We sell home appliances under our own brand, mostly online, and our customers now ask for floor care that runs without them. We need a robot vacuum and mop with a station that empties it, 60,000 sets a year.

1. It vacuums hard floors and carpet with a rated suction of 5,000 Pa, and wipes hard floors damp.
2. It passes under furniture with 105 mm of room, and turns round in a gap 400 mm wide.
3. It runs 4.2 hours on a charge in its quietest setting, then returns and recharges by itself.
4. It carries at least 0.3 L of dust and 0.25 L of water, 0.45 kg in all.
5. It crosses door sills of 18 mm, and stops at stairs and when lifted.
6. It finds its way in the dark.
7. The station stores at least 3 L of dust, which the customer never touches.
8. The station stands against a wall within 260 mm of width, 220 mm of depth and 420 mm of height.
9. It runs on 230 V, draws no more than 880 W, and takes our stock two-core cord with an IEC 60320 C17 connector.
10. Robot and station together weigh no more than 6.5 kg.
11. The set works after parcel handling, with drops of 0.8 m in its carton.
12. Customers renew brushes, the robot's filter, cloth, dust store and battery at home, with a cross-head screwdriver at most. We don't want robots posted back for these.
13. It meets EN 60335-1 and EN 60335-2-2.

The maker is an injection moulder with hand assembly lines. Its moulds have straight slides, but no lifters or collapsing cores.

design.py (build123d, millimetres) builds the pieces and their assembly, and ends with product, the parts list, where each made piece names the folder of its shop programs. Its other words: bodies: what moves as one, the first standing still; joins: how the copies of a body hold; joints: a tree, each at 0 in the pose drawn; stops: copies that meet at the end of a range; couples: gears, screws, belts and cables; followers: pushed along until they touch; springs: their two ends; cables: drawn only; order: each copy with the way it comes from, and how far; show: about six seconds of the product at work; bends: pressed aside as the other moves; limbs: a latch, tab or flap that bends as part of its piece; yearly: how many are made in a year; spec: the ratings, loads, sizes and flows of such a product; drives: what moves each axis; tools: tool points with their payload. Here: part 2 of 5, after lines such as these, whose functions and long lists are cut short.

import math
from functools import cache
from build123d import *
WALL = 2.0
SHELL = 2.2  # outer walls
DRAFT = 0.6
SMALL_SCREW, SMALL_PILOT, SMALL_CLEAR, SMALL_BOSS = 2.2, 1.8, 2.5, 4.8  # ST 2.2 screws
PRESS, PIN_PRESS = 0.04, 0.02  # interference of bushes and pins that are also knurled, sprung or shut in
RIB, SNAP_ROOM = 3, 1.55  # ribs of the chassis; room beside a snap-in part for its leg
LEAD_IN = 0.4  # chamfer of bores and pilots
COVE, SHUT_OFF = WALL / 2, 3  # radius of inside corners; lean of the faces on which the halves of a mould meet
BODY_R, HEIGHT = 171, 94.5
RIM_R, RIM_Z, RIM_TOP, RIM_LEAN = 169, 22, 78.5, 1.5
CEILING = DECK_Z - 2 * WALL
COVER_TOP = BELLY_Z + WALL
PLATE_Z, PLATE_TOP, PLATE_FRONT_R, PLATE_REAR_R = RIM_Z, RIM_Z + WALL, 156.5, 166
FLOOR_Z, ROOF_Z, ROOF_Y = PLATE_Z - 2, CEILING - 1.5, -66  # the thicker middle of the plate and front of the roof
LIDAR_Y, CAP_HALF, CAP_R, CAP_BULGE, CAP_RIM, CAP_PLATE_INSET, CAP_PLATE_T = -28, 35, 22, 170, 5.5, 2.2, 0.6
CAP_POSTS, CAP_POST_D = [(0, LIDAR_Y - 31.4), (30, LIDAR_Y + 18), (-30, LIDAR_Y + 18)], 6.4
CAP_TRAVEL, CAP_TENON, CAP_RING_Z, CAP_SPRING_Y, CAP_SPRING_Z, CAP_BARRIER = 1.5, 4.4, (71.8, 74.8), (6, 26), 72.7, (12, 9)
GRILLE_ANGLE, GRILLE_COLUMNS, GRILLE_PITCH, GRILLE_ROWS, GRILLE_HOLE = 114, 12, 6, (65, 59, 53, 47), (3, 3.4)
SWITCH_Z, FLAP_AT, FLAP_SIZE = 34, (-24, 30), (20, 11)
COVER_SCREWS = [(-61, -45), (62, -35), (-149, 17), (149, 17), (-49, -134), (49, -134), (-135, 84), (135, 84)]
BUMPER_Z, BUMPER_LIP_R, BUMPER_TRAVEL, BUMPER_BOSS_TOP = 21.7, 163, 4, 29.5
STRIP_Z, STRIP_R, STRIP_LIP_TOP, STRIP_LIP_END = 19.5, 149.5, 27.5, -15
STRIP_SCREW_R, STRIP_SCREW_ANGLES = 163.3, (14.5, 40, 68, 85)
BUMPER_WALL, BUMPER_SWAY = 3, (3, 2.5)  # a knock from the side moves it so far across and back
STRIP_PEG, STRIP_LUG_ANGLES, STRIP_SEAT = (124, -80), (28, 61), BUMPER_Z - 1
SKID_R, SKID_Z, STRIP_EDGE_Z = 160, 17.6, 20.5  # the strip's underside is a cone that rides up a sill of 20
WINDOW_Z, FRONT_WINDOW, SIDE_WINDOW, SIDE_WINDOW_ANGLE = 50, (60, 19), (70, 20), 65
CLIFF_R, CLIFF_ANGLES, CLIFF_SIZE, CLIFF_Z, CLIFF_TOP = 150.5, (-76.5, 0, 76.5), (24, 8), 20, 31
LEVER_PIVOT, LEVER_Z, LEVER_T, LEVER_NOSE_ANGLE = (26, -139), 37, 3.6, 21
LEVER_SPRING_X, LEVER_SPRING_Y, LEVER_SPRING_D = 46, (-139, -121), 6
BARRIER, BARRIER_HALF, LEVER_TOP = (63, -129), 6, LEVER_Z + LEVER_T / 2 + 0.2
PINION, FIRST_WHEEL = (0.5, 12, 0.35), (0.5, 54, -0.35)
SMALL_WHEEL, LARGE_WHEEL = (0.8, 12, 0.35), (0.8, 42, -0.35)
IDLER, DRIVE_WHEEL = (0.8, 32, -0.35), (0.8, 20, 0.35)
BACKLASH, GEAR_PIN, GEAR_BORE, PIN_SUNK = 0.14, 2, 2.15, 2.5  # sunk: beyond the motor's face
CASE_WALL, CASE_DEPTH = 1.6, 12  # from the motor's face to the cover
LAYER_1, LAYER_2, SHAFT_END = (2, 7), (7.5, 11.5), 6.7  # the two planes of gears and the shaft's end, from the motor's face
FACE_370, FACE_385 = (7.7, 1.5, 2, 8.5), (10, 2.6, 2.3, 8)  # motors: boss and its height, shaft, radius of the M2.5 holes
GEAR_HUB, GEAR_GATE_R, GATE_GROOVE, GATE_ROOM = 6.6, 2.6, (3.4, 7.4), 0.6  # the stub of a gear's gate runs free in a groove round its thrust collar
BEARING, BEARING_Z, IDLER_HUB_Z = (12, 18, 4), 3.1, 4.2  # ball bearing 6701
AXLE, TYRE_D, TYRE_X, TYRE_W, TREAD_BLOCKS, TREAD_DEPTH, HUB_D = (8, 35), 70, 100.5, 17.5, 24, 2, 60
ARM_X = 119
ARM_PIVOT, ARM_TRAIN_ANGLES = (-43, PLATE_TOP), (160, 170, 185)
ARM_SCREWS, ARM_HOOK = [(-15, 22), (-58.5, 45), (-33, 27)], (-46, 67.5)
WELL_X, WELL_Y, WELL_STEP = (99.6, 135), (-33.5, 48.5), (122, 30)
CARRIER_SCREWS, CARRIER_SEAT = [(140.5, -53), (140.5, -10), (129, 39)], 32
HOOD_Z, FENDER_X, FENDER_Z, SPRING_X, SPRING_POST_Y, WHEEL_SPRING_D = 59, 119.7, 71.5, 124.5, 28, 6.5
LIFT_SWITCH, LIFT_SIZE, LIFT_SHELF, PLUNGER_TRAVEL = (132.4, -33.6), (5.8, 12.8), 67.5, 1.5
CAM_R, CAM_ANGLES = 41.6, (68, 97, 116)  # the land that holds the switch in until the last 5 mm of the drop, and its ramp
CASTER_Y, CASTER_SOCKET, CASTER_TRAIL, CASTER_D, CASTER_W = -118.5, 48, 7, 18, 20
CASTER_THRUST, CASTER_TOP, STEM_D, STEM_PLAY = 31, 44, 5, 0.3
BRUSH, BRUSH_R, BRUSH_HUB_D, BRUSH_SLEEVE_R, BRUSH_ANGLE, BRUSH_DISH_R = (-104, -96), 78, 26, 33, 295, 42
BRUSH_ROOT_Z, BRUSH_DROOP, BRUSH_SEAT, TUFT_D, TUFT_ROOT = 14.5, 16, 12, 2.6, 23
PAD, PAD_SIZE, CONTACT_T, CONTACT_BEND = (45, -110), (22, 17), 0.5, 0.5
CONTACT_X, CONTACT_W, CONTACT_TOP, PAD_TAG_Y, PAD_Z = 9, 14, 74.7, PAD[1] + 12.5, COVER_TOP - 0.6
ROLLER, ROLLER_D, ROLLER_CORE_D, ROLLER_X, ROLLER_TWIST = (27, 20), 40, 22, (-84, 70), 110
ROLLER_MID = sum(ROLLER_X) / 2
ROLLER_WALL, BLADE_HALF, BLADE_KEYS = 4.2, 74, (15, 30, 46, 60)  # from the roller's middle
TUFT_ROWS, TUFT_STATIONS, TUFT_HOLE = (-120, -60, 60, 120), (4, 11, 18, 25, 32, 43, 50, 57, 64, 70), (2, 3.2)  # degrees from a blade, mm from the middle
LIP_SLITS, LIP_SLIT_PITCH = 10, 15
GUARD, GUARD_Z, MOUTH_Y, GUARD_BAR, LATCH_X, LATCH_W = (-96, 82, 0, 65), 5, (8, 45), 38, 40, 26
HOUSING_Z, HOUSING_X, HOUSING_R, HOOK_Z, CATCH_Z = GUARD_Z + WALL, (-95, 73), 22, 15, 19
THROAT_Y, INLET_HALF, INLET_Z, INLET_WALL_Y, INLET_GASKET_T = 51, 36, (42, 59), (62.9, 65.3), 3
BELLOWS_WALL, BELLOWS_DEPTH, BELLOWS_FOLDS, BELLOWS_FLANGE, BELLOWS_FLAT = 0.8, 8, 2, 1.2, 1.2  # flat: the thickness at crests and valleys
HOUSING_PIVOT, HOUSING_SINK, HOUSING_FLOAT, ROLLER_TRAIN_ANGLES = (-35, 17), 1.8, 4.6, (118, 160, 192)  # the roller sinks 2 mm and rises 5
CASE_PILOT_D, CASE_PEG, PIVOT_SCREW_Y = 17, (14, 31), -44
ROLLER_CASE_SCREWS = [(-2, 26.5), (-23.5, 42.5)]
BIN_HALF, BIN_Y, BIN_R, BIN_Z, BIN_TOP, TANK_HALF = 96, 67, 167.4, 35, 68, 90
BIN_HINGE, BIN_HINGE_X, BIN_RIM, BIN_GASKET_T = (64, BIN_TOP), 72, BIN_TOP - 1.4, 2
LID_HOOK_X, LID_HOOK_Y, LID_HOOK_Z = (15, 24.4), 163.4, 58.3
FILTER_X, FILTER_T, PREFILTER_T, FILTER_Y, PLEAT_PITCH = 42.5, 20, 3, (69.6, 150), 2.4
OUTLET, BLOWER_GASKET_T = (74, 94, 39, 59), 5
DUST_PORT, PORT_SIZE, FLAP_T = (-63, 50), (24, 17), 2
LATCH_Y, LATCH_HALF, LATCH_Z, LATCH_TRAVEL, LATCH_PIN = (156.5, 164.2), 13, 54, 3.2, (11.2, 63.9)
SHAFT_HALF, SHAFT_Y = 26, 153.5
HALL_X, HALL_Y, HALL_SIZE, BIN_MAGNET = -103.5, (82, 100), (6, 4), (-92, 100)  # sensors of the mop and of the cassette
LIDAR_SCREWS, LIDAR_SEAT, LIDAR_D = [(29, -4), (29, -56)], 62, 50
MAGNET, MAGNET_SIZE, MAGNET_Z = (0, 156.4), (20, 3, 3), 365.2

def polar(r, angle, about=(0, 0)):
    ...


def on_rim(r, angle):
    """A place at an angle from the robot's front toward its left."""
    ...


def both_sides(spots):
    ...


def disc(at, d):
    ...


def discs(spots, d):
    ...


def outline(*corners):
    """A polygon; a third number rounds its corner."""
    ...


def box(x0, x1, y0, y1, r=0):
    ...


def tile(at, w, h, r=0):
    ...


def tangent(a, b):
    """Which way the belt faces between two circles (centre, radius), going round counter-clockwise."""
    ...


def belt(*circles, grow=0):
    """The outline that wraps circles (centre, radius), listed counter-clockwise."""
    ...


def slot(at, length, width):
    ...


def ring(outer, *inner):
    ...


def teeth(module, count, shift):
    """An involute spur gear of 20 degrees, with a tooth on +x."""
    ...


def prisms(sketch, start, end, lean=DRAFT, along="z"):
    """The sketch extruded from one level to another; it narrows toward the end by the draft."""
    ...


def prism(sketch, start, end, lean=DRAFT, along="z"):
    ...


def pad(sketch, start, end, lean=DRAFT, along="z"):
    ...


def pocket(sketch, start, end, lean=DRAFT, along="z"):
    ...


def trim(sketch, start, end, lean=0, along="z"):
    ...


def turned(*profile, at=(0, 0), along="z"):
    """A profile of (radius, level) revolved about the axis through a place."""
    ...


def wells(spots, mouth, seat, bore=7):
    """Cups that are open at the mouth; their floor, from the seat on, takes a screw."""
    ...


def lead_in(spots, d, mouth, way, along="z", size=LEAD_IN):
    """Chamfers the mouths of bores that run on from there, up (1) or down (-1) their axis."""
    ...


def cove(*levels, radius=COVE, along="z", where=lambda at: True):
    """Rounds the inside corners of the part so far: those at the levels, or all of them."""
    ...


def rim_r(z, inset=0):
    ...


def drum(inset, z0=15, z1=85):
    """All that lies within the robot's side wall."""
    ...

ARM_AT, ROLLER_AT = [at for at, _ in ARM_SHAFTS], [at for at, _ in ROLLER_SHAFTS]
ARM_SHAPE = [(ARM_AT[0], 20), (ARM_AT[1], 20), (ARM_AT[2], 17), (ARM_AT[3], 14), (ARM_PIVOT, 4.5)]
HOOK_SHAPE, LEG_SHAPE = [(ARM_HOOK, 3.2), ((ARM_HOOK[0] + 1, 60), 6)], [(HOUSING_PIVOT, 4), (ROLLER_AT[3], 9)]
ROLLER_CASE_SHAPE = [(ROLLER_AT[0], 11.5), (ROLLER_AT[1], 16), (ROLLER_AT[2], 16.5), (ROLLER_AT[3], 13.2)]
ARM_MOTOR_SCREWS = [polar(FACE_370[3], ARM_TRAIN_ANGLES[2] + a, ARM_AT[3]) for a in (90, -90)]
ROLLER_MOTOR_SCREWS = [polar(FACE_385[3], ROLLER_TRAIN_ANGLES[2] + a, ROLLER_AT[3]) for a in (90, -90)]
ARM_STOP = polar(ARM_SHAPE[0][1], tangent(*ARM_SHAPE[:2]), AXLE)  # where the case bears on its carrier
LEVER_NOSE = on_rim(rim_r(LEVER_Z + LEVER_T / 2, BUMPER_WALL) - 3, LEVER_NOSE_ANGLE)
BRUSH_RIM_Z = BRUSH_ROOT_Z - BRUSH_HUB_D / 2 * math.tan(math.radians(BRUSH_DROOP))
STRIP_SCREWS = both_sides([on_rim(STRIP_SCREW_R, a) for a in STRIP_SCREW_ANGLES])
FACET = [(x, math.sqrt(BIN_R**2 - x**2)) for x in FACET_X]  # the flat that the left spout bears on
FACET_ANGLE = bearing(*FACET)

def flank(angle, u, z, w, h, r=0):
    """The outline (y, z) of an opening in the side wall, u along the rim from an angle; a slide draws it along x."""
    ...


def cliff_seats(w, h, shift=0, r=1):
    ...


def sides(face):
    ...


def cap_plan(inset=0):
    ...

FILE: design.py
def make_lidar_cap():
    """It stands on the roof, in whose slots its tenons slide back when furniture strikes it."""
    rim_top = HEIGHT - CAP_PLATE_T
    with BuildPart() as p:
        pad(cap_plan(), HEIGHT - CAP_RIM, rim_top, 2)
        fillet(p.faces().sort_by(Axis.Z)[-1].edges(), 0.8)
        pad(cap_plan(CAP_PLATE_INSET), rim_top, HEIGHT, 30)
        pocket(cap_plan(1.8), HEIGHT - CAP_RIM, HEIGHT - WALL, 2)
        pad(discs(CAP_POSTS, CAP_POST_D), HEIGHT - 1.5, CEILING + WALL)
        pad(discs(CAP_POSTS, CAP_TENON), CEILING + WALL, CAP_RING_Z[1], 0)
        pocket(discs(CAP_POSTS, SMALL_PILOT), CAP_RING_Z[1], CAP_RING_Z[1] + 7)
    return p.part


def make_cap_ring():
    """Screwed to the lidar cap under the roof; its tail carries the spring, its vane breaks a light barrier"""
    (z0, z1), (x, y), centre, seat = CAP_RING_Z, CAP_BARRIER, (0, LIDAR_Y), CAP_SPRING_Y[0]
    hoop = ring(disc(centre, LIDAR_D + 16), disc(centre, LIDAR_D + 4))
    with BuildPart() as p:
        pad(hoop.fuse(*discs(CAP_POSTS, 7.4), box(-3, 3, seat - 3, seat), box(x - 0.8, x + 0.8, y - 8, y - 2.7)), z0, z1, 0)
        pad(box(-1.2, 1.2, seat, seat + 8), z0, 2 * CAP_SPRING_Z - z0, 0)
        pocket(discs(CAP_POSTS, 4.6), z0, z1 - 1.6, 0)
        pocket(discs(CAP_POSTS, SMALL_CLEAR), z0, z1, 0)
    return p.part


def make_port_cover():
    """The rubber flap over the service socket."""
    with BuildPart() as p:
        pad(flank(GRILLE_ANGLE, *FLAP_AT, FLAP_SIZE[0] + 0.4, FLAP_SIZE[1] + 0.4, 2), 140, 175, 0, "x")
        add(drum(0.3) - drum(SHELL + 0.5), mode=Mode.INTERSECT)
    return p.part


# ---- Robot: bumper --------------------------------------------------------------------------------------------------

WINDOW_ANGLES = (0, SIDE_WINDOW_ANGLE, -SIDE_WINDOW_ANGLE)


def window_hole(side, grow=0, far=175, lean=0):
    """The front window's for side 0, else the left or the right one's."""
    if side == 0:
        return prism(slot((0, WINDOW_Z), *[s + grow for s in FRONT_WINDOW]), -155, -far, lean, "y")
    w, h = [s + grow for s in SIDE_WINDOW]
    return prism(flank(SIDE_WINDOW_ANGLE, 0, WINDOW_Z, w, h, h / 2), side * 120, side * far, lean, "x")


def make_bumper():
    with BuildPart() as p:
        add(turned((rim_r(BUMPER_Z, BUMPER_WALL), BUMPER_Z), (rim_r(BUMPER_Z), BUMPER_Z), (rim_r(RIM_TOP), RIM_TOP, 2.5), (BUMPER_LIP_R, RIM_TOP), (BUMPER_LIP_R, RIM_TOP - 1.6), (rim_r(CEILING, BUMPER_WALL), CEILING)))
        trim(box(-200, 200, -200, 0), 0, 90)
        add([window_hole(side) for side in (0, 1, -1)], mode=Mode.SUBTRACT)
        # Bosses for the strip's screws, each tied to the wall
        bosses = [belt((on_rim(STRIP_SCREW_R, s * a), SMALL_BOSS / 2), (on_rim(RIM_R - 2.7, s * a), 2)) for a in STRIP_SCREW_ANGLES for s in (1, -1)]
        pad(bosses, BUMPER_BOSS_TOP, BUMPER_Z)
        pocket(discs(STRIP_SCREWS, SMALL_PILOT), BUMPER_Z, BUMPER_BOSS_TOP - 1.2)
    return p.part


def window(side):
    with BuildPart() as p:
        add(window_hole(side, lean=DRAFT) & (drum(0.3) - drum(BUMPER_WALL)))
        add(window_hole(side, 4) & (drum(BUMPER_WALL) - drum(BUMPER_WALL + 1.1)))  # welding flange
    return p.part


def make_front_window():
    return window(0)


def make_left_window():
    return window(1)


def make_right_window():
    return window(-1)


def make_bumper_strip():
    with BuildPart() as p:
        skid = [(SKID_R - 2.5, STRIP_Z), (SKID_R - 1, SKID_Z), (SKID_R, SKID_Z)]
        lip = [(BODY_R, STRIP_EDGE_Z, 0.5), (BODY_R - 0.3, STRIP_LIP_TOP, 0.8), (RIM_R + 0.2, STRIP_LIP_TOP), (RIM_R + 0.1, BUMPER_Z)]
        add(turned((STRIP_R, STRIP_Z), *skid, *lip, (STRIP_R, BUMPER_Z)))
        trim(outline((-180, 5), (-180, -200), (180, -200), (180, 5), (140, -5), (-140, -5)), 0, 30)
        add(prism(box(-200, 200, STRIP_LIP_END, 20), 30, SKID_Z) - rod(2 * RIM_R, 0, 30), mode=Mode.SUBTRACT)
        # Room for the cliff sensors, the side brush and the cover's screws
        room = cliff_seats(CLIFF_SIZE[0] + 11, CLIFF_SIZE[1] + 7, BUMPER_TRAVEL / 2, 3) + [disc((BRUSH[0], BRUSH[1] - 1), 38)]
        pocket(room + [disc((x, y - BUMPER_SWAY[1]), 17) for x, y in COVER_SCREWS[4:6]] + discs(STRIP_SCREWS, SMALL_CLEAR), SKID_Z, BUMPER_Z, 0)
        pocket(discs(STRIP_SCREWS, 4.8), SKID_Z, STRIP_SEAT, 0)
        pocket(discs(both_sides([(BARRIER[0] + 6.5, BARRIER[1] - 2.5)]), 13), BUMPER_Z, BUMPER_Z - 0.8, 0)  # clears the barriers' legs
        pad(discs(both_sides([STRIP_PEG]), 10), STRIP_Z, BUMPER_Z, 0)
        pad(discs(both_sides([STRIP_PEG]), 3.6), BUMPER_Z, PLATE_TOP - 0.1, 0)
    return p.part


def make_bumper_lever():
    """Its nose bears on the bumper, its vane breaks the light barrier; the same piece serves both sides"""
    x, y = LEVER_SPRING_X, LEVER_SPRING_Y[0]
    with BuildPart() as p:
        pad(belt((LEVER_PIVOT, 4.5), (LEVER_NOSE, 3)), -LEVER_T / 2, LEVER_T / 2, 0)
        pad([box(x - 4, x + 4, y - 8, y), outline((LEVER_NOSE[0], LEVER_NOSE[1]), (BARRIER[0] + 1.4, y - 8), (BARRIER[0] + 1.4, BARRIER[1] - 2.5), (BARRIER[0] - 0.2, BARRIER[1] - 2.5), (BARRIER[0] - 0.2, y - 6), (LEVER_NOSE[0] - 4, y - 8))], -LEVER_T / 2, LEVER_T / 2, 0)
        pad(box(x - 1.5, x + 1.5, y, y + 3), -1.4, 1.4, 0)
        pocket(disc(LEVER_PIVOT, 4.65), -LEVER_T / 2, LEVER_T / 2, 0)
    return p.part


def coil(d, wire, length):
    with BuildPart() as p:
        pad(ring(disc((0, 0), d), disc((0, 0), d - 2 * wire)), 0, length, 0)
    return p.part


# Springs: outside diameter, wire, fitted length
LEVER_SPRING = (LEVER_SPRING_D, 0.45, LEVER_SPRING_Y[1] - LEVER_SPRING_Y[0])
WHEEL_SPRING = (WHEEL_SPRING_D, 0.7, SPRING_POST_Y - ARM_HOOK[0] - 3.75)
LATCH_SPRING = (4.2, 0.45, BIN_TOP - BIN_Z - 2 * WALL - 9)
CAP_SPRING = (4.2, 0.45, CAP_SPRING_Y[1] - CAP_SPRING_Y[0])


def make_lever_spring():
    return coil(*LEVER_SPRING)


def make_wheel_spring():
    return coil(*WHEEL_SPRING)


def make_latch_spring():
    return coil(*LATCH_SPRING)


def make_cap_spring():
    return coil(*CAP_SPRING)


# ---- Robot: gears (z runs from the motor's face into the gear case) --------------------------------------

def pinion_for(face):
    """It is pressed on until the shaft's end meets the floor of its bore."""
    start, bore = max(LAYER_1[0] + 0.5, face[1] + 0.3), face[2] - PRESS
    with BuildPart() as p:
        pad(teeth(*PINION), start, SHAFT_END + 1, 0)
        pocket(disc((0, 0), bore), start, SHAFT_END, 0)
        lead_in([(0, 0)], bore, start, 1, size=0.3)
    return p.part


def make_motor_pinion():
    return pinion_for(FACE_370)


def make_roller_pinion():
    return pinion_for(FACE_385)


def make_first_gear():
    with BuildPart() as p:
        pad(teeth(*FIRST_WHEEL), LAYER_1[0] + 1.3, LAYER_1[1] - 0.7, 0)
        pad(teeth(*SMALL_WHEEL), LAYER_1[1] - 0.7, LAYER_2[1] + 0.3, 0)
        pad(disc((0, 0), GEAR_HUB), LAYER_1[0] + 1.3, CASE_WALL + 0.2, 0)
        pocket(disc((0, 0), GEAR_BORE), 0, CASE_DEPTH, 0)
    return p.part


def make_second_gear():
    with BuildPart() as p:
        pad(teeth(*SMALL_WHEEL), CASE_WALL + 0.2, LAYER_2[0], 0)
        pad(teeth(*LARGE_WHEEL), *LAYER_2, 0)
        pocket(ring(disc((0, 0), 26), disc((0, 0), 7)), LAYER_2[1], LAYER_2[1] - 2, 3)
        pad(disc((0, 0), 5), LAYER_2[1], LAYER_2[1] + 0.3, 0)
        pocket(disc((0, 0), GEAR_BORE), 0, CASE_DEPTH, 0)
    return p.part


def make_output_gear():
    """Its journal runs in the large bush; its square drives the hub."""
    with BuildPart() as p:
        pad(teeth(*LARGE_WHEEL), *LAYER_1, 0)
        pocket(ring(disc((0, 0), 26), disc((0, 0), 8)), LAYER_1[1], LAYER_1[1] - 2.8, 3)
        pad(disc((0, 0), 6.4), LAYER_1[1], CASE_DEPTH - 0.2)
        pad(disc((0, 0), 11), LAYER_1[0], CASE_WALL + 0.1, 0)
        pad(disc((0, 0), 8.89), CASE_WALL + 0.1, -6)
        pad(tile((0, 0), 6.35, 6.35, 0.8), -6, -12)
        pocket(disc((0, 0), 3 - PRESS), 5, CASE_DEPTH, 0)
        pocket(disc((0, 0), 3.4), -12, 5)
    return p.part


def make_idler_gear():
    with BuildPart() as p:
        pad(teeth(*IDLER), *LAYER_2, 0)
        pocket(ring(disc((0, 0), 18), disc((0, 0), 6)), LAYER_2[1], LAYER_2[1] - 2, 3)
        pad(disc((0, 0), 5), LAYER_2[1], LAYER_2[1] + 0.3, 0)
        pad(disc((0, 0), GEAR_HUB), LAYER_2[0], IDLER_HUB_Z)
        pocket(disc((0, 0), GEAR_BORE), 0, CASE_DEPTH, 0)
    return p.part


def make_roller_gear():
    """Its hub is pressed into the ball bearing and takes the roller's square end."""
    r, shoulder = BEARING[0] / 2, BEARING_Z + BEARING[2]
    with BuildPart() as p:
        pad(teeth(*DRIVE_WHEEL), *LAYER_2, 0)
        pad(disc((0, 0), 2 * r + 1.4), LAYER_2[0], shoulder, 3)
        add(turned((0, shoulder), (r + PRESS / 2, shoulder), (r + PRESS / 2, shoulder - 2.8), (r - 0.08, BEARING_Z), (r - 0.18, -2), (0, -2)))
        pocket(tile((0, 0), 7.3, 7.3, 0.5), -2, LAYER_2[0] + 1.5)
        pad(disc((0, 0), 6), LAYER_2[1], LAYER_2[1] + 0.1, 0)
    return p.part


def gear_case(shape, x, motor, boss, motor_screws, screws):
    """The tub of a gear case, with the motor's seat and the bosses for its cover."""
    pad(belt(*shape), x + CASE_DEPTH, x, along="x")
    pocket(belt(*shape, grow=-CASE_WALL), x + CASE_DEPTH, x + CASE_WALL, along="x")
    cove(x + CASE_WALL, radius=CASE_WALL / 2, along="x")
    pad(discs(screws, SMALL_BOSS + 0.2), x + CASE_WALL, x + CASE_DEPTH, along="x")
    pocket(discs(screws, SMALL_PILOT), x + CASE_DEPTH, x + CASE_WALL + 0.5, along="x")
    pocket([disc(motor, boss + 0.1), *discs(motor_screws, 2.8)], x, x + CASE_WALL, 0, "x")
    lead_in([motor], boss + 0.1, x, 1, "x", 0.3)


def cover_pegs(shape, screws):
    """One inside the middle of each straight side of the case, unless a screw stands there."""
    inset = CASE_WALL + 1.15
    ends = [[polar(r - inset, tangent(a, b), at) for at, r in (a, b)] for a, b in zip(shape, shape[1:] + shape[:1])]
    spots = [((x0 + x1) / 2, (y0 + y1) / 2) for (x0, y0), (x1, y1) in ends]
    return [at for at in spots if min(math.dist(at, screw) for screw in screws) > 4.5]


def gear_cover(shape, x, pins, screws):
    """Its pegs enter the case first, and lead its holes onto the pins."""
    face = x + CASE_DEPTH
    pad(belt(*shape), face, face + CASE_WALL, 0, "x")
    pad(discs(pins, 5), face + CASE_WALL, face + 2.7, 0, "x")
    pad(discs(cover_pegs(shape, screws), 2.2), face, face - 2.5, 10, "x")
    pocket(discs(pins, GEAR_PIN + 0.05), face, face + 1.6, 0, "x")
    lead_in(pins, GEAR_PIN + 0.05, face, 1, "x")
    pocket(discs(screws, SMALL_CLEAR), face, face + CASE_WALL, 0, "x")


def pin_seats(pins, x):
    pad(discs(pins, 5), x, x - PIN_SUNK - 1.2, along="x")
    pocket(discs(pins, GEAR_PIN - PIN_PRESS), x + CASE_DEPTH, x - PIN_SUNK, 0, "x")
    lead_in(pins, GEAR_PIN - PIN_PRESS, x + CASE_WALL, -1, "x", 0.3)
    pocket([ring(disc(at, GATE_GROOVE[1]), disc(at, GATE_GROOVE[0])) for at in pins], x + CASE_WALL, x + CASE_WALL - GATE_ROOM, 3, "x")


# ---- Robot: wheel modules -------------------------------------------------------------------------------------------

@cache
def make_left_gear_case():
    """The gear case is also the swing arm."""
    with BuildPart() as p:
        gear_case(ARM_SHAPE, ARM_X, ARM_AT[3], FACE_370[0], ARM_MOTOR_SCREWS, ARM_SCREWS)
        pin_seats(ARM_AT[1:3], ARM_X)
        # Seat of the large bush
        pad(disc(AXLE, 15.4), ARM_X, ARM_X - 5.6, along="x")
        pocket(disc(AXLE, 12 - PRESS), ARM_X - 1.5, ARM_X - 4.4, 0, "x")
        pocket(disc(AXLE, 12.1), ARM_X + CASE_WALL, ARM_X - 1.5, along="x")
        lead_in([AXLE], 12.1, ARM_X + CASE_WALL, -1, "x")
        pocket(disc(AXLE, 9.8), ARM_X - 4.4, ARM_X - 6, 0, "x")
        # Pivot tube and spring hook
        pad(disc(ARM_PIVOT, 7), ARM_X, 103.7, along="x")
        pad(disc(ARM_PIVOT, 7), ARM_X + CASE_WALL, ARM_X + CASE_DEPTH, along="x")
        pocket(disc(ARM_PIVOT, 3.2), 100, 106.6, 0, "x")
        pocket(disc(ARM_PIVOT, 4.1), ARM_X + CASE_DEPTH, 106.6, along="x")
        pad(belt(*HOOK_SHAPE) - belt(*ARM_SHAPE, grow=-1), ARM_X, ARM_X + 2.1, 0, "x")
        pad(disc(ARM_HOOK, 3.6), ARM_X + 2.1, SPRING_X + 3, along="x")
    return p.part


@cache
def make_left_gear_cover():
    face, (start, end, foot) = ARM_X + CASE_DEPTH, CAM_ANGLES
    cam = outline(*[polar(r, a, ARM_PIVOT) for r, a in ((36, start), (50, start), (50, end), (CAM_R, end), (35, foot), (32, foot), (35, end))]) & disc(ARM_PIVOT, 2 * CAM_R)
    with BuildPart() as p:
        gear_cover(ARM_SHAPE, ARM_X, ARM_AT[1:3], ARM_SCREWS)
        pad(cam, face, face + 2.7, 0, "x")
        pad([disc(AXLE, 9), disc(ARM_PIVOT, 7)], face + CASE_WALL, WELL_X[1] - 0.3, 0, "x")
        pocket(disc(AXLE, 6 - PRESS), face, face + 2.5, 0, "x")
        pocket(disc(AXLE, 4), face + 2.5, face + 2.7, 0, "x")
        lead_in([AXLE], 6 - PRESS, face, 1, "x")
        pocket(disc(ARM_PIVOT, 3.2), face, 140, 0, "x")
    return p.part


def fender(t):
    return prism(outline((-22, 0), (-22, FENDER_Z + t), (25 + t / 2, FENDER_Z + t, 8 + t), (52, 50 + 1.5 * t), (52, 0)), 90, 130, 0, "x")


def fender_taper():
    """The fender's open front and side lean, for the halves of its mould meet there."""
    return prism(box(80, FENDER_X + 2.9, -20, 60), PLATE_TOP, 75, SHUT_OFF)


def under_shelf(x1, top):
    taper = prism(box(LIFT_SWITCH[0] - 7.5, 150, LIFT_SWITCH[1] - 12.3, LIFT_SWITCH[1] + 12.3), PLATE_TOP, top, SHUT_OFF)
    return taper & prism(box(110, x1, -60, 0), PLATE_TOP, top)


@cache
def make_left_wheel_carrier():
    """Fender, stop of the arm, spring post, shelf of the lift switch and the caps of the arm's pin"""
    (inner, outer), (x, y), shelf = WELL_X, LIFT_SWITCH, LIFT_SHELF + WALL
    with BuildPart() as p:
        # Fender over the tyre
        add(prism(box(inner - 2.4, FENDER_X + 1.6, -20, 48.8), PLATE_TOP, 75) & fender(WALL))
        add(prism(box(90, 130, -30, 4), PLATE_TOP, 75, 0) - fender_taper(), mode=Mode.SUBTRACT)
        # Hood over the arm, and the rails along the opening
        pad(box(119, outer + 2.4, 4, WELL_STEP[1] + 3), PLATE_TOP, HOOD_Z + WALL)
        gusset = outline((-60, 0), (-60, 38), (-50, 38), (y - 10, shelf), (y + 10, shelf), (-10, HOOD_Z + WALL), (10, HOOD_Z + WALL), (10, 0))
        add(prism(box(outer, outer + 2.4, CARRIER_SCREWS[0][1], 6), PLATE_TOP, 75) & prism(gusset, outer - 1, outer + 4, 0, "x"))
        pad(box(125, 133, WELL_STEP[1] + 2, WELL_STEP[1] + 5.6), PLATE_TOP, CARRIER_SEAT + WALL)
        pad(box(inner - 2.4, inner, ARM_PIVOT[0], -18), PLATE_TOP, 29)
        pad(box(120, CARRIER_SCREWS[2][0] - 3, 32, 45), PLATE_TOP, PLATE_TOP + WALL, 0)
        pad([box(97.2, 103.4, ARM_PIVOT[0] - 4, ARM_PIVOT[0] + 4), box(outer, 138.7, ARM_PIVOT[0] - 4, ARM_PIVOT[0] + 4)], PLATE_TOP, PLATE_TOP + 3.5)
        wells(CARRIER_SCREWS, PLATE_TOP, CARRIER_SEAT, 7.2)
        add(prism(outline((inner - 0.3, -24), (124, -24), (124, 3.9), (FENDER_X, 3.9), (FENDER_X, 46.6), (inner - 0.3, 46.6)), PLATE_TOP, 75) & fender(0), mode=Mode.SUBTRACT)
        pocket(box(115, outer + 0.4, 0, WELL_STEP[1] + 1), PLATE_TOP, HOOD_Z)
        pad(box(outer + 1, outer + 3.2, y - 9.8, y + 9.8), PLATE_TOP, shelf)
        add(under_shelf(outer + 0.9, LIFT_SHELF), mode=Mode.SUBTRACT)
        pocket(disc(ARM_PIVOT, 3.05), 97, 141, 0, "x")
        # Stop, switch seat and spring post
        pad(box(ARM_X + 1.5, ARM_X + 9, ARM_STOP[0], ARM_STOP[0] + 2.4), HOOD_Z, ARM_STOP[1] + 0.05)
        pad(box(x - 4.2, outer + 1.5, y - 9.8, y + 9.8), LIFT_SHELF, shelf, 0)
        pocket(tile(LIFT_SWITCH, LIFT_SIZE[0] + 0.2, LIFT_SIZE[1] + 2 * SNAP_ROOM), LIFT_SHELF, shelf, 0)
        pad(box(FENDER_X + 0.5, SPRING_X, SPRING_POST_Y - 0.9, SPRING_POST_Y + 0.9) + box(SPRING_X - 0.9, SPRING_X + 0.9, SPRING_POST_Y - 0.9, WELL_STEP[1] + 2.3), HOOD_Z + WALL, ARM_HOOK[1] - 1.2)
        pad(box(SPRING_X - 0.9, SPRING_X + 0.9, 6, SPRING_POST_Y - 1), HOOD_Z + WALL, ARM_HOOK[1] - WHEEL_SPRING_D / 2 - 0.5)
        pad(disc((SPRING_X, SPRING_POST_Y), 4), HOOD_Z + WALL, FENDER_Z + WALL)
    return p.part


def hand(piece):
    with BuildPart() as p:
        add(piece)
        mirror(about=Plane.YZ, mode=Mode.REPLACE)
    return p.part


def make_right_gear_case():
    return hand(make_left_gear_case())


def make_right_gear_cover():
    return hand(make_left_gear_cover())


def make_right_wheel_carrier():
    return hand(make_left_wheel_carrier())


TYRE_Z = TYRE_X - ARM_X  # the wheel's inner face, from the motor's face


def hub_keys():
    return [Rot(0, 0, a) * box(HUB_D / 2 - 1, HUB_D / 2 + 1.1, -1.2, 1.2) for a in range(30, 360, 60)]


def make_wheel_hub():
    """A drum that overlaps the case's bearing boss, and so keeps hair out."""
    with BuildPart() as p:
        pad(disc((0, 0), HUB_D), TYRE_Z + WALL, TYRE_Z + TYRE_W)
        pad(disc((0, 0), HUB_D + 3), TYRE_Z, TYRE_Z + WALL, 0)
        pad(hub_keys(), TYRE_Z + WALL, TYRE_Z + 12)
        pocket(disc((0, 0), HUB_D - 3.8), TYRE_Z + TYRE_W, TYRE_Z + WALL)
        pad(disc((0, 0), 12), TYRE_Z + WALL, -6)
        cove(TYRE_Z + WALL, where=lambda at: math.hypot(at.X, at.Y) < HUB_D / 2 - 1)
        pad([Rot(0, 0, a) * box(5.5, HUB_D / 2 - 1.5, -0.6, 0.6) for a in range(0, 360, 60)], TYRE_Z + WALL, -8)
        pocket(tile((0, 0), 6.45, 6.45, 0.8), -6, -12)
        pocket([Rot(0, 0, a) * tile((0, 0), 10, 2.2) & tile((0, 0), 6.3, 6.3, 0.8) for a in (45, 135)], -12, -12 - GATE_ROOM, 3)  # room for the stub of the gear's gate
        pocket(disc((0, 0), 6.6), TYRE_Z, TYRE_Z + 3, 3)
        pocket(disc((0, 0), 3.2), TYRE_Z + 3, -12)
    return p.part

def make_tyre():
    """Two rows of staggered blocks."""
    mid, pitch = TYRE_Z + TYRE_W / 2, 360 / TREAD_BLOCKS
    gaps = lambda turn: [Rot(0, 0, turn + k * pitch) * box(TYRE_D / 2 - TREAD_DEPTH, TYRE_D, -1.9, 1.9) for k in range(TREAD_BLOCKS)]
    with BuildPart() as p:
        pad(disc((0, 0), TYRE_D), TYRE_Z, TYRE_Z + TYRE_W, 0)
        chamfer(p.edges().filter_by(GeomType.CIRCLE), 0.8)
        pocket(gaps(0), TYRE_Z, mid, 0)
        pocket(gaps(pitch / 2), mid, TYRE_Z + TYRE_W, 0)
        pocket(disc((0, 0), 0.978 * HUB_D), TYRE_Z, TYRE_Z + TYRE_W)
        pocket(disc((0, 0), 0.978 * (HUB_D + 3)), TYRE_Z, TYRE_Z + WALL, 0)
        pocket(hub_keys(), TYRE_Z + WALL, TYRE_Z + 12)
    return p.part


# Headed pins: shank diameter and length, head diameter and height
AXLE_PIN, CASTER_STEM = (3, 29.8, 5.5, 1.2), (STEM_D, 23, 8.5, 1.6)


def headed_pin(d, length, head, high):
    with BuildPart() as p:
        add(turned((0, -length), (d / 2 - 0.3, -length), (d / 2, 0.5 - length), (d / 2, 0), (head / 2, 0), (head / 2, high, 0.4), (0, high)))
    return p.part


def make_wheel_axle():
    return headed_pin(*AXLE_PIN)


def make_caster_stem():
    return headed_pin(*CASTER_STEM)


# ---- Robot: caster and side brush -----------------------------------------------------------------------------------

def make_caster_fork():
    """A bowl with a pocket for the roller."""
    r, top = CASTER_SOCKET / 2 - 2, PLATE_Z - 0.6
    bowl = lambda t: turned((0, 5.5 + t), (15 - t / 2, 5.5 + t, 6 - t), (r - 0.3 - t, 14.5 + t / 2, 6 - t), (r - t, top), (0, top))
    with BuildPart() as p:
        add(bowl(0))
        add(bowl(1.8) - prism(tile((0, CASTER_TRAIL), CASTER_W + 4.6, CASTER_D + 5.6, 3), 4, top), mode=Mode.SUBTRACT)
        pocket(tile((0, CASTER_TRAIL), CASTER_W + 0.9, CASTER_D + 2, 1.5), 4, top - WALL)
        pad(disc((0, 0), STEM_D + 4.6), top, CASTER_THRUST)
        pocket(disc((0, 0), STEM_D - PRESS), top + 5.4, CASTER_TOP + STEM_PLAY - CASTER_STEM[1], 0)  # its floor stops the stem
        pocket(disc((0, 0), STEM_D + 0.1), CASTER_THRUST, top + 5.4)
        lead_in([(0, 0)], STEM_D + 0.1, CASTER_THRUST, -1)
        # Two seams run forward from the pocket
        add([(bowl(0) - bowl(0.4)) & seam for seam in prisms(sides(box(7, 7.8, -r, 0)), 4, 17, 0)], mode=Mode.SUBTRACT)
        pocket(disc((CASTER_TRAIL, CASTER_D / 2), 2.5 - PRESS), -25, 25, 0, "x")
    return p.part


def make_caster_roller():
    r, w = CASTER_D / 2, CASTER_W / 2
    with BuildPart() as p:
        add(turned((1.45, -w), (r - 1.6, -w, 1.5), (r, -w / 3, 8), (r, w / 3, 8), (r - 1.6, w, 1.5), (1.45, w), (1.35, 0)))
        for side in (1, -1):
            pocket(ring(disc((0, 0), 2 * r - 6.6), disc((0, 0), 6)), side * w, side, 1)
    return p.part


def along_arm(angle):
    """Where an arm of the side brush lies: z runs outward along it."""
    return Pos(0, 0, BRUSH_ROOT_Z) * Rot(0, 0, angle) * Rot(0, 90 + BRUSH_DROOP, 0)


def make_bristle_tuft():
    """Straight when free; the floor lifts its tip by 8 mm, and the last 20 mm lie on it. The brush's axis is z, the arm points along +x."""
    droop, low = math.radians(BRUSH_DROOP), TUFT_D / 2 + 0.02
    root, bend = [(s * math.cos(droop), BRUSH_ROOT_Z - s * math.sin(droop)) for s in (TUFT_ROOT, BRUSH_SLEEVE_R + 3)]
    flat = (bend[0] + (bend[1] - low) / math.tan(droop / 2), low)
    with BuildPart() as p:
        with BuildLine(Plane.XZ) as way:
            straight = Line(root, bend)
            TangentArc(bend, flat, tangent=straight % 1)
            Line(flat, (BRUSH_R, low))
        sweep(along_arm(0) * Pos(0, 0, TUFT_ROOT) * disc((0, 0), TUFT_D), way.wire())
    return p.part


def make_side_brush():
    with BuildPart() as p:
        add(turned((0, 8), (BRUSH_HUB_D / 2 - 4, 8, 4), (BRUSH_HUB_D / 2, BRUSH_RIM_Z), (BRUSH_HUB_D / 2 - 0.5, 14.5, 1), (5.5, 14.5), (5.3, 16.5), (0, 16.5)))
        add([along_arm(a) * prism(disc((0, 0), 2 * TUFT_D), 10, BRUSH_SLEEVE_R, 0) for a in (0, 120, 240)])
        add([straight_tuft(a) for a in (0, 120, 240)], mode=Mode.SUBTRACT)
        pocket(ring(disc((0, 0), 21), disc((0, 0), 11.4)), 16.5, 10.4, 3)
        pocket(tile((0, 0), 5, 5), 16.5, BRUSH_SEAT, 0)
        pocket(disc((0, 0), 6.4), 8, BRUSH_SEAT - 1.6, 2)
        pocket(disc((0, 0), 3.2), 8, BRUSH_SEAT, 0)
    return p.part


def straight_tuft(angle):
    return along_arm(angle) * prism(disc((0, 0), TUFT_D), TUFT_ROOT, BRUSH_R + 2, 0)


def angle_strip(width, flat, leg, leg_width):
    """A contact: a flat along -y on z = 0, with a leg bent up at y = 0."""
    t, r = CONTACT_T, CONTACT_BEND
    section = outline((-flat, 0), (0, 0, r + t), (0, leg), (-t, leg), (-t, t, r), (-flat, t))
    with BuildPart() as p:
        pad(section, -leg_width / 2, leg_width / 2, 0, "x")
        if width > leg_width:
            pad(box(-width / 2, width / 2, -flat, -r - t - 1), 0, t, 0)
    return p.part


# Contacts: width, length of the flat, height of the leg, its width; the pad's leg is a 2.8 x 0.5 tab for a push-on receptacle
PAD_STRIP, REAR_STRIP = (PAD_SIZE[0] + 3, PAD_SIZE[1] + 6, 8, 2.8), (CONTACT_W, 12, 3.8, CONTACT_W)


def make_charging_pad():
    return angle_strip(*PAD_STRIP)


def make_rear_contact():
    return angle_strip(*REAR_STRIP)


# ---- Robot: main roller ---------------------------------------------------------------------------------------------

def inlet(grow=0, r=4):
    return box(ROLLER_MID - INLET_HALF - grow, ROLLER_MID + INLET_HALF + grow, INLET_Z[0] - grow, INLET_Z[1] + grow, r + grow)


LATCHES = [ROLLER_MID - LATCH_X, ROLLER_MID + LATCH_X]
CATCHES = [LATCHES[0] - 6, LATCHES[1] + 6]
CAP_X = (ROLLER_X[0] - 4.6, ROLLER_X[0] - 0.4)


def cap_face(grow=0):
    r, low = 15.5 + grow, HOUSING_Z - ROLLER[1] + 0.15 - 2 * max(grow, 0)
    return (disc((0, 0), 2 * r) & box(-20, 20, 0, 20)) + outline((-r, 0), (-r - 0.2, low), (r + 0.2, low), (r, 0))


def case_seats(x1):
    """Holes in the housing's end for the gear case's pilot and peg."""
    return prisms([disc(ROLLER, CASE_PILOT_D + 0.1), disc(CASE_PEG, 3.1)], HOUSING_X[1] - 3, x1, 0, "x")


def make_roller_housing():
    """The floating trough, with the throat that rises to the bin"""
    (y, z), (x0, x1) = ROLLER, HOUSING_X
    lean = (z - HOUSING_Z) * math.tan(math.radians(1))
    trough = lambda r, a, b: prism(disc(ROLLER, 2 * r) + outline((y - r - lean, HOUSING_Z), (y + r + lean, HOUSING_Z), (y + r, z), (y - r, z)) - box(-50, 90, -20, HOUSING_Z), a - 1, b + 1, 0, "x") & prism(box(a, b, -20, 80), HOUSING_Z, 60)
    throat = lambda t: prism(box(ROLLER_MID - INLET_HALF - 1 - t, ROLLER_MID + INLET_HALF + 1 + t, y - 8, THROAT_Y - WALL + t + 0.45, 2 + t), HOUSING_Z, 70) & prism(outline((y - 7, 0), (y - 7, 38 + t * 1.4), (y + 15 - t / 2, INLET_Z[1] + 1 + t, 8 + t), (70, INLET_Z[1] + 1 + t), (70, 0)), -70, 70, 0, "x")
    with BuildPart() as p:
        add([trough(HOUSING_R + WALL, x0, x1 + 0.2), throat(WALL)])
        trim(box(-120, x1, -50, 90), 0, 90)
        # Ledges for the guard's catches
        pad([box(x - 6, x + 6, 1.9, 4) for x in CATCHES], HOUSING_Z, HOOK_Z)
        pad([box(x - 6, x + 6, y + HOUSING_R + 1, y + HOUSING_R + 4.05) for x in CATCHES], HOUSING_Z, CATCH_Z)
        add([trough(HOUSING_R, x0 + WALL, x1 - 1.8), throat(0)], mode=Mode.SUBTRACT)
        pocket(inlet(), THROAT_Y - 4, THROAT_Y + 2, 0, "y")
        # Bulkhead that seats the bearing cap, holes for the drive
        add(prism(box(CAP_X[1] - 2.6, CAP_X[1] - 0.5, 0, 60), 45, HOUSING_Z) & trough(HOUSING_R + 1, x0, x1))
        pocket(Pos(y, z) * cap_face(0.1), CAP_X[0], CAP_X[1], 0, "x")
        add(case_seats(x1 + 1), mode=Mode.SUBTRACT)
        # Arm and pivot on the right
        py, pz = HOUSING_PIVOT
        pad(box(x0, x0 + 3, py - 3, y - HOUSING_R - 1), pz - 3.5, pz + 2.1)
        pad(disc(HOUSING_PIVOT, 4), x0 + 2, x0 + 8, 0, "x")
    return p.part


def make_roller_gear_case():
    """Welded to the housing's left end, where a pilot centres it and a peg clocks it; the ridge that melts is left out"""
    x, (bore, seat, wide) = HOUSING_X[1], BEARING
    floor, mouth = x + BEARING_Z, x + BEARING_Z + wide
    with BuildPart() as p:
        pad(belt(*LEG_SHAPE), x, x + 2.6, 0, "x")
        gear_case(ROLLER_CASE_SHAPE, x, ROLLER_AT[3], FACE_385[0], ROLLER_MOTOR_SCREWS, ROLLER_CASE_SCREWS)
        for at, d in ((ROLLER, CASE_PILOT_D), (CASE_PEG, 3)):
            pad(disc(at, d), x, x - 1.2, 0, "x")
            pad(disc(at, d), x - 1.2, x - 1.2 - LEAD_IN, 45, "x")
        # Seat of the ball bearing, behind a narrow gap that keeps hair out
        pad(disc(ROLLER, seat + 3.2), x + CASE_WALL, mouth, along="x")
        pocket(disc(ROLLER, seat - PRESS), mouth, floor, 0, "x")
        lead_in([ROLLER], seat - PRESS, mouth, -1, "x")
        pocket(disc(ROLLER, seat - 2.4), floor, floor - 0.7, 0, "x")
        pocket(disc(ROLLER, bore + 0.6), floor, x - 2, 0, "x")
        # Pins of the gears, pivot
        pin_seats(ROLLER_AT[2:3], x)
        pad(disc(ROLLER_AT[1], 5.4), x + CASE_WALL, x + IDLER_HUB_Z - 0.2 - GATE_ROOM, along="x")
        pad(disc(ROLLER_AT[1], GATE_GROOVE[0]), x + CASE_WALL, x + IDLER_HUB_Z - 0.2, 0, "x")
        pocket(disc(ROLLER_AT[1], GEAR_PIN - PIN_PRESS), x + CASE_DEPTH, x + 1.2, 0, "x")
        lead_in(ROLLER_AT[1:2], GEAR_PIN - PIN_PRESS, x + IDLER_HUB_Z - 0.2, -1, "x", 0.3)
        pad(disc(HOUSING_PIVOT, 4.1), x, x - 5, along="x")
    return p.part


def make_pivot_cap():
    """Its tongue closes a saddle under the roller housing's pivot; its flat bears on the saddle and clocks it"""
    (y, z), at, under = HOUSING_PIVOT, (0, PIVOT_SCREW_Y), COVER_TOP + 0.9
    with BuildPart() as p:
        pad(disc(at, 7.2) + box(-2.5, 2.5, PIVOT_SCREW_Y, y - 4.3), under, FLOOR_Z)
        pad(box(-1.5, 1.5, y - 5, y + 4.2), under, z - 2.1, 0)
        pocket(disc(at, 4.7), under, FLOOR_Z - 1.6)
        pocket(disc(at, SMALL_CLEAR), under, FLOOR_Z, 0)
    return p.part


def make_roller_gear_cover():
    with BuildPart() as p:
        gear_cover(ROLLER_CASE_SHAPE, HOUSING_X[1], ROLLER_AT[1:3], ROLLER_CASE_SCREWS)
    return p.part


def blade_angle(u):
    """Where the blade stands on a roller half, from +y toward +z, at a distance from the middle."""
    return 90 + ROLLER_TWIST * (abs(u) / BLADE_HALF - 0.5)


def on_roller(u, angle):
    """A place on the roller's axis, whose z runs outward."""
    return Pos(ROLLER_MID + u, 0, 0) * Rot(angle - 90, 0, 0)


# The rows of tufts follow the blades; they leave out the weld and the guard's bars.
TUFTS = [(s * u, blade_angle(u) + row) for u in TUFT_STATIONS for row in TUFT_ROWS for s in (1, -1) if 12 < blade_angle(u) + row < 168]
TUFT_FLOOR = ROLLER_CORE_D / 2 - TUFT_HOLE[1]


def blade_keys():
    """Holes that widen inward, which the blade's rubber fills."""
    r = ROLLER_CORE_D / 2
    return prisms([disc((ROLLER_MID + s * u, (r - 0.4) * math.cos(math.radians(blade_angle(u)))), 3.4) for u in BLADE_KEYS for s in (1, -1)], 0, r + 0.5, 3)


@cache
def roller_core():
    """A roller half as it is moulded: a square at the driven end, a seat for the steel pin at the other."""
    (x0, x1), r = ROLLER_X, ROLLER_CORE_D / 2
    inner = r - ROLLER_WALL
    with BuildPart() as p:
        pad(disc((0, 0), 2 * r), x0, x1 - 1, 0, "x")
        for a, b in ((x0, x0 + 1.6), (x1 - 1.6, x1)):
            add(rod(2 * r + 8, a, b, along="x") & prism(box(a, b, -20, 20), 0, 20))  # hair collars
        pad(tile((0, 0), 7, 7, 0.6), x1 - 1, x1 + 5, 0, "x")
        trim(box(x0, x1 + 5, -30, 30), 0, 30, DRAFT)
        bays = [(x0 + 2, x0 + 8), (x0 + 10, ROLLER_MID - 1), (ROLLER_MID + 1, x1 - 2.2)]
        add([prism(disc((0, 0), 2 * inner), a - 1, b + 1, 0, "x") & prism(box(a, b, -20, 20), 0, 15, 1) for a, b in bays], mode=Mode.SUBTRACT)
        pocket(disc((0, 0), 3), x0, x0 + 9, 0, "x")
        add(blade_keys(), mode=Mode.SUBTRACT)
        # Tongues on one wall enter the other half
        pad([box(x, x + 16, inner - 1.2, inner - 0.2) for x in (ROLLER_MID - 58, ROLLER_MID + 42)], 0, -1.2, 0)
        pad([box(x, x + 16, inner - 1.2, inner + 0.3) for x in (ROLLER_MID - 58, ROLLER_MID + 42)], 0, 5, -1)
    return p.part


def make_roller_half():
    """Two of them, welded, make the core; the tufts' holes are drilled."""
    with BuildPart() as p:
        add(roller_core())
        add([on_roller(*at) * rod(TUFT_HOLE[0], TUFT_FLOOR, ROLLER_D / 2) for at in TUFTS], mode=Mode.SUBTRACT)
    return p.part


def make_roller_blade():
    """A V that is moulded onto a roller half and keyed through its wall; it is notched where the guard's bars pass."""
    r, tip = ROLLER_CORE_D / 2, ROLLER_D / 2 - 0.02
    section = outline((r - 1, -2.5), (r + 0.7, -2.5), (r + 1, -0.8), (tip, -0.5), (tip, 0.5), (r + 1, 0.8), (r + 0.7, 2.5), (r - 1, 2.5))
    wing = Solid.extrude_linear_with_rotation(section, (0, 0, 0), (0, 0, BLADE_HALF), ROLLER_TWIST)
    wing -= prism(ring(disc((0, 0), 50), disc((0, 0), 2 * r + 3)), GUARD_BAR - 2, GUARD_BAR + 2, 0)
    wall = rod(2 * r, *ROLLER_X, along="x") - rod(2 * (r - ROLLER_WALL), *ROLLER_X, along="x")
    with BuildPart() as p:
        add([on_x(1, ROLLER_MID, (0, 0), blade_angle(0)) * s for s in (wing, wing.mirror(Plane.XY))])
        pocket(disc((0, 0), 2 * r), *ROLLER_X, 0, "x")
        add([key & wall for key in blade_keys()])
    return p.part


def make_roller_tuft():
    """Folded over a staple that bites into the hole's wall; the staple is left out"""
    r, fan, fold = TUFT_HOLE[0] / 2 + PRESS / 2, 2.6, TUFT_FLOOR + 0.1
    tip = math.sqrt((ROLLER_D / 2) ** 2 - fan**2)
    with BuildPart() as p:
        add(turned((0, fold), (r, fold), (r, ROLLER_CORE_D / 2), (fan, tip), (0, tip)))
    return p.part


def make_bearing_cap():
    with BuildPart() as p:
        pad(cap_face(), 0, CAP_X[1] - CAP_X[0])
        pocket(ring(cap_face(-1.6) & box(-20, 20, -11.4, 20), disc((0, 0), 9.4)), CAP_X[1] - CAP_X[0], 1.6, 2)
        pocket(disc((0, 0), 6 - PRESS), CAP_X[1] - CAP_X[0], CAP_X[1] - CAP_X[0] - 2.5, 0)
        pocket(disc((0, 0), 4), CAP_X[1] - CAP_X[0] - 2.5, CAP_X[1] - CAP_X[0] - 2.9, 0)
        lead_in([(0, 0)], 6 - PRESS, CAP_X[1] - CAP_X[0], -1)
    return p.part


# The guard's latches and hooks: face, the way that they bend, level, and slope of the face that holds
CATCH_FACES = [(ROLLER[0] + HOUSING_R + 4.2, 1, CATCH_Z, 1), (1.7, -1, HOOK_Z, 0)]


def barb_room(x, face, way):
    """The taper that a catch shares with the window under its barb."""
    return prism(box(x - 5.6, x + 5.6, *sorted((face + way * 4, face - way * 1.9))), GUARD_Z - 1, 25, SHUT_OFF)


def barb_cores(rise):
    return [prism(box(x - 7, x + 7, *sorted((face + way * 0.25, face - way * 3))), 0, level + rise * ramp) & barb_room(x, face, way) for face, way, level, ramp in CATCH_FACES for x in CATCHES]


def make_roller_guard():
    x0, x1, y0, y1 = GUARD
    top, (y, z) = GUARD_Z + WALL, ROLLER
    with BuildPart() as p:
        pad(box(x0, x1, y0, y1, 5), GUARD_Z, top, 0)
        chamfer(p.faces().sort_by(Axis.Z)[0].edges(), 1)
        pad(box(ROLLER_X[0] - 3, ROLLER_X[1] + 3.5, MOUTH_Y[0] - 2, MOUTH_Y[1] + 8, 2), GUARD_Z, GUARD_Z - 1, 20)
        edges = [ROLLER_X[0] - 0.5, ROLLER_MID - GUARD_BAR, ROLLER_MID + GUARD_BAR, ROLLER_X[1] + 0.5]
        pocket([box(a + (k > 0) * 1.2, b - (k < 2) * 1.2, *MOUTH_Y) for k, (a, b) in enumerate(zip(edges, edges[1:]))], GUARD_Z - 1, top, 0)
        # Finger tabs behind two windows
        pocket([box(x - LATCH_W / 2, x + LATCH_W / 2, y1 - 8, y1 - 4, 1) for x in LATCHES], GUARD_Z, top, 0)
        pocket([box(x - LATCH_W / 2, x + LATCH_W / 2, y1 - 6, y1 + 1) for x in LATCHES], GUARD_Z, GUARD_Z + 0.8, 0)
        # Two hooks in front, and two latches behind whose ramps let go at 25 N; a window under each barb
        for face, way, level, ramp in CATCH_FACES:
            tip, reach = level + 0.7 * ramp, 0.8 + 0.16 * ramp
            barb = outline(*[(face + way * u, v) for u, v in ((0, top - 1), (1.7, top - 1), (1.35, tip + 2.2), (0.3, tip + 2.2), (-reach, tip + 0.5), (-reach, tip), (0, level - 0.26 * ramp))])
            for x in CATCHES:
                add(prism(barb, x - 7, x + 7, 0, "x") & barb_room(x, face, way))
        add(barb_cores(-0.26), mode=Mode.SUBTRACT)
        # Ribs that locate it in the housing, and one that keeps the bearing cap in
        pad([tile((x, y + s * (HOUSING_R - 0.65)), 12, 1.5) for x in CATCHES for s in (1, -1)], top, top + 2.5)
        pad([box(HOUSING_X[0] + WALL + 0.15, CAP_X[1] - 2.4, y + v - 0.75, y + v + 0.75) for v in (-19, 19)], top, top + 2.5)
        pad(box(CAP_X[0] - 2.2, CAP_X[0] - 0.4, y - 5, y + 5), top, z - 2)
    return p.part


LIP_SECTION = [(MOUTH_Y[1] + u, GUARD_Z - 1 - v) for u, v in ((0, 0), (-1, 3.6), (0, 3.6), (2, 1.2), (6, 1.2), (6, 0))]


def make_scraper_lip():
    with BuildPart() as p:
        pad(outline(*LIP_SECTION), *ROLLER_X, 0, "x")
        pocket([tile((ROLLER_MID + (k - (LIP_SLITS - 1) / 2) * LIP_SLIT_PITCH, MOUTH_Y[1]), 1.2, 6) for k in range(LIP_SLITS)], 0, GUARD_Z - 2.2, 0)
    return p.part


BELLOWS_Y = (THROAT_Y - 0.1, INLET_WALL_Y[0] + 0.4)
FOLD_FLANK = (BELLOWS_Y[1] - BELLOWS_Y[0] - 2 * BELLOWS_FLANGE) / (2 * BELLOWS_FOLDS)
FOLD_SLOPE = math.degrees(math.atan2(BELLOWS_DEPTH, FOLD_FLANK))
FOLD_WALL = BELLOWS_WALL / math.cos(math.radians(FOLD_SLOPE))


def folds(grow):
    """Flanks that widen from each valley of the bellows to the crests beside it, and the flat of the valleys."""
    crests = [BELLOWS_Y[0] + BELLOWS_FLANGE + (2 * k + 1) * FOLD_FLANK for k in range(BELLOWS_FOLDS)]
    flanks = [prism(inlet(grow), y + way * FOLD_FLANK, y, -FOLD_SLOPE, "y") for y in crests for way in (1, -1)]
    return [*flanks, prism(inlet(FOLD_WALL - BELLOWS_FLAT), crests[0], crests[-1], 0, "y")]


def make_bellows():
    """Of 30 Shore A, with deep folds, so that the housing floats by its own weight; glued to the throat and to the chassis"""
    with BuildPart() as p:
        for y, way in zip(BELLOWS_Y, (1, -1)):
            pad(inlet(2.8), y, y + way * BELLOWS_FLANGE, 0, "y")
        add(folds(FOLD_WALL))
        trim(inlet(BELLOWS_DEPTH + BELLOWS_FLAT), *BELLOWS_Y, 0, "y")
        add(folds(0), mode=Mode.SUBTRACT)
        pocket(inlet(), *BELLOWS_Y, 0, "y")
    return p.part


def make_inlet_gasket():
    """On the chassis; the cassette squeezes it by a third"""
    w, h = 2 * INLET_HALF, INLET_Z[1] - INLET_Z[0]
    return rubber_sheet(ring(tile((0, 0), w + 10, h + 10, 9), tile((0, 0), w, h, 4)), INLET_GASKET_T)


# ---- Robot: cassette and mop ----------------------------------------------------------------------------------------

def cassette_plan(half, inset=0):
    """Square in front, round behind, with a flat at each port."""
    (x0, y0), (x1, y1) = [polar(d, FACET_ANGLE, polar(-inset, FACET_ANGLE + 90, FACET[0])) for d in (-8, 58)]
    flats = sides(outline((x0, y0), (x1, y1), (x1, 200), (x0, 200)))
    return (box(inset - half, half - inset, BIN_Y + inset, 200, 5 - inset) & disc((0, 0), 2 * (BIN_R - inset))).cut(*flats)


def bin_port(y1=175):
    return prism(tile(DUST_PORT, *PORT_SIZE, 3), 135, y1, 0, "y")


def shaft_holes(y1=175):
    """Windows for the lid's hooks, and the holes of the pins that keep the latch in."""
    windows = prisms(sides(box(LID_HOOK_X[0] + 0.2, LID_HOOK_X[1] - 0.2, LID_HOOK_Z - 3.2, LID_HOOK_Z)), LID_HOOK_Y - 0.5, y1, 0, "y")
    return windows + prisms(discs(both_sides([LATCH_PIN]), GEAR_PIN - PIN_PRESS), SHAFT_Y + 1.1, y1, 0, "y")


def magnet_frame(at):
    """A rim round a magnet that lies along y."""
    return ring(tile(at, MAGNET_SIZE[1] + 3, MAGNET_SIZE[0] + 3), tile(at, MAGNET_SIZE[1] + 0.2, MAGNET_SIZE[0] + 0.2))


def make_dust_bin():
    """Dust chamber, filter slot and clean-air room, with the port that the station empties it by"""
    floor, (f0, f1), (hy, hz) = BIN_Z + WALL, FILTER_Y, BIN_HINGE
    with BuildPart() as p:
        pad(cassette_plan(BIN_HALF), BIN_RIM, BIN_Z)
        pocket(cassette_plan(BIN_HALF, WALL) - box(-SHAFT_HALF, SHAFT_HALF, SHAFT_Y, 200, 2), BIN_RIM, floor)
        cove()
        square_seats = [box(FILTER_X - PREFILTER_T - 1, FILTER_X + FILTER_T + 1, BIN_Y, f0 + 4), tile(BIN_MAGNET, 8, MAGNET_SIZE[0] + 2)]
        pocket([seat & cassette_plan(BIN_HALF, WALL) for seat in square_seats], BIN_RIM, floor)
        pad(ring(cassette_plan(TANK_HALF + 0.35, WALL + 0.45), cassette_plan(TANK_HALF + 0.35, WALL + 1.65)), BIN_Z, BIN_Z - 1.5, 0)  # locates the tank
        # Shaft of the latch, with a groove for the stub of its gate and its spring's seat; beside it the shafts of the lid's hooks, with their lead-in
        pocket(box(-LATCH_HALF - 0.45, LATCH_HALF + 0.45, LATCH_Y[0] - 0.4, LATCH_Y[1] + 0.4, 1.3), BIN_RIM, floor)
        pocket(tile((0, LATCH_Y[0]), 5, 2 * (0.4 + GATE_ROOM), 0.5), BIN_RIM, LATCH_Z - LATCH_TRAVEL - 1)
        pocket(box(-9, 9, LATCH_Y[1], 175), BIN_RIM, LATCH_Z - LATCH_TRAVEL)
        pad(box(-1, 1, LATCH_Y[0] - 1, LATCH_Y[1] + 1), floor, floor + 9)
        (x0, x1), y0, y1 = LID_HOOK_X, LATCH_Y[0] - 0.4, LID_HOOK_Y + 0.2
        pocket(sides(outline((x0, y0, 1.3), (x1, y0, 1.3), (x1, y1), (x0, y1))), BIN_RIM, floor)
        lead_in = prism(outline((LID_HOOK_Y - 1, LID_HOOK_Z), (LID_HOOK_Y, LID_HOOK_Z), (LID_HOOK_Y + 0.9, BIN_RIM), (LID_HOOK_Y - 1, BIN_RIM)), -30, 30, 0, "x")
        add([s & lead_in for s in prisms(sides(box(LID_HOOK_X[0] + 0.1, LID_HOOK_X[1] - 0.1, 150, 170)), BIN_RIM, floor)], mode=Mode.SUBTRACT)
        # Ribs that hold the filters, and the sill that the pleated one seals on
        for x in (FILTER_X - PREFILTER_T - 1.8, FILTER_X + FILTER_T):
            pad([box(x, x + 1.8, BIN_Y + 1, f0 + 4), box(x, x + 1.8, f1 - 4, 170) & cassette_plan(BIN_HALF, 1)], floor, BIN_RIM)
        pad(box(FILTER_X - PREFILTER_T - 1, FILTER_X + FILTER_T + 1, f1, f1 + 1.8), floor, BIN_RIM)
        pad(box(FILTER_X + FILTER_T, FILTER_X + FILTER_T + 1.8, f0 + 3, f1 - 3), floor, floor + 2)
        cove(where=lambda at: at.Z > floor + 5 and FILTER_X - 6 < at.X < FILTER_X + FILTER_T + 3 and not FILTER_X - PREFILTER_T - 1 < at.X < FILTER_X + FILTER_T + 1)
        # Seat of the magnet that tells the robot that the cassette is in
        pad(magnet_frame(BIN_MAGNET), floor, floor + 2.5, 0)
        # Inlet, outlet to the blower, port
        pocket(inlet(), BIN_Y - 1, BIN_Y + 3, 0, "y")
        pocket(box(*OUTLET, 3), BIN_HALF - 4, BIN_HALF + 1, 0, "x")
        add([bin_port(), *shaft_holes()], mode=Mode.SUBTRACT)
        # Lugs of the lid's hinge
        lug = disc(BIN_HINGE, 5) + outline((hy, hz - 2.5), (BIN_Y + 1, hz - 4.5), (BIN_Y + 1, BIN_RIM), (BIN_Y, BIN_RIM), (hy + 2.5, hz), (hy, hz))
        for side in (1, -1):
            pad(lug, side * BIN_HINGE_X, side * (BIN_HINGE_X + 6), 0, "x")
        pocket(disc(BIN_HINGE, GEAR_PIN - PIN_PRESS), -80, 80, 0, "x")
    return p.part
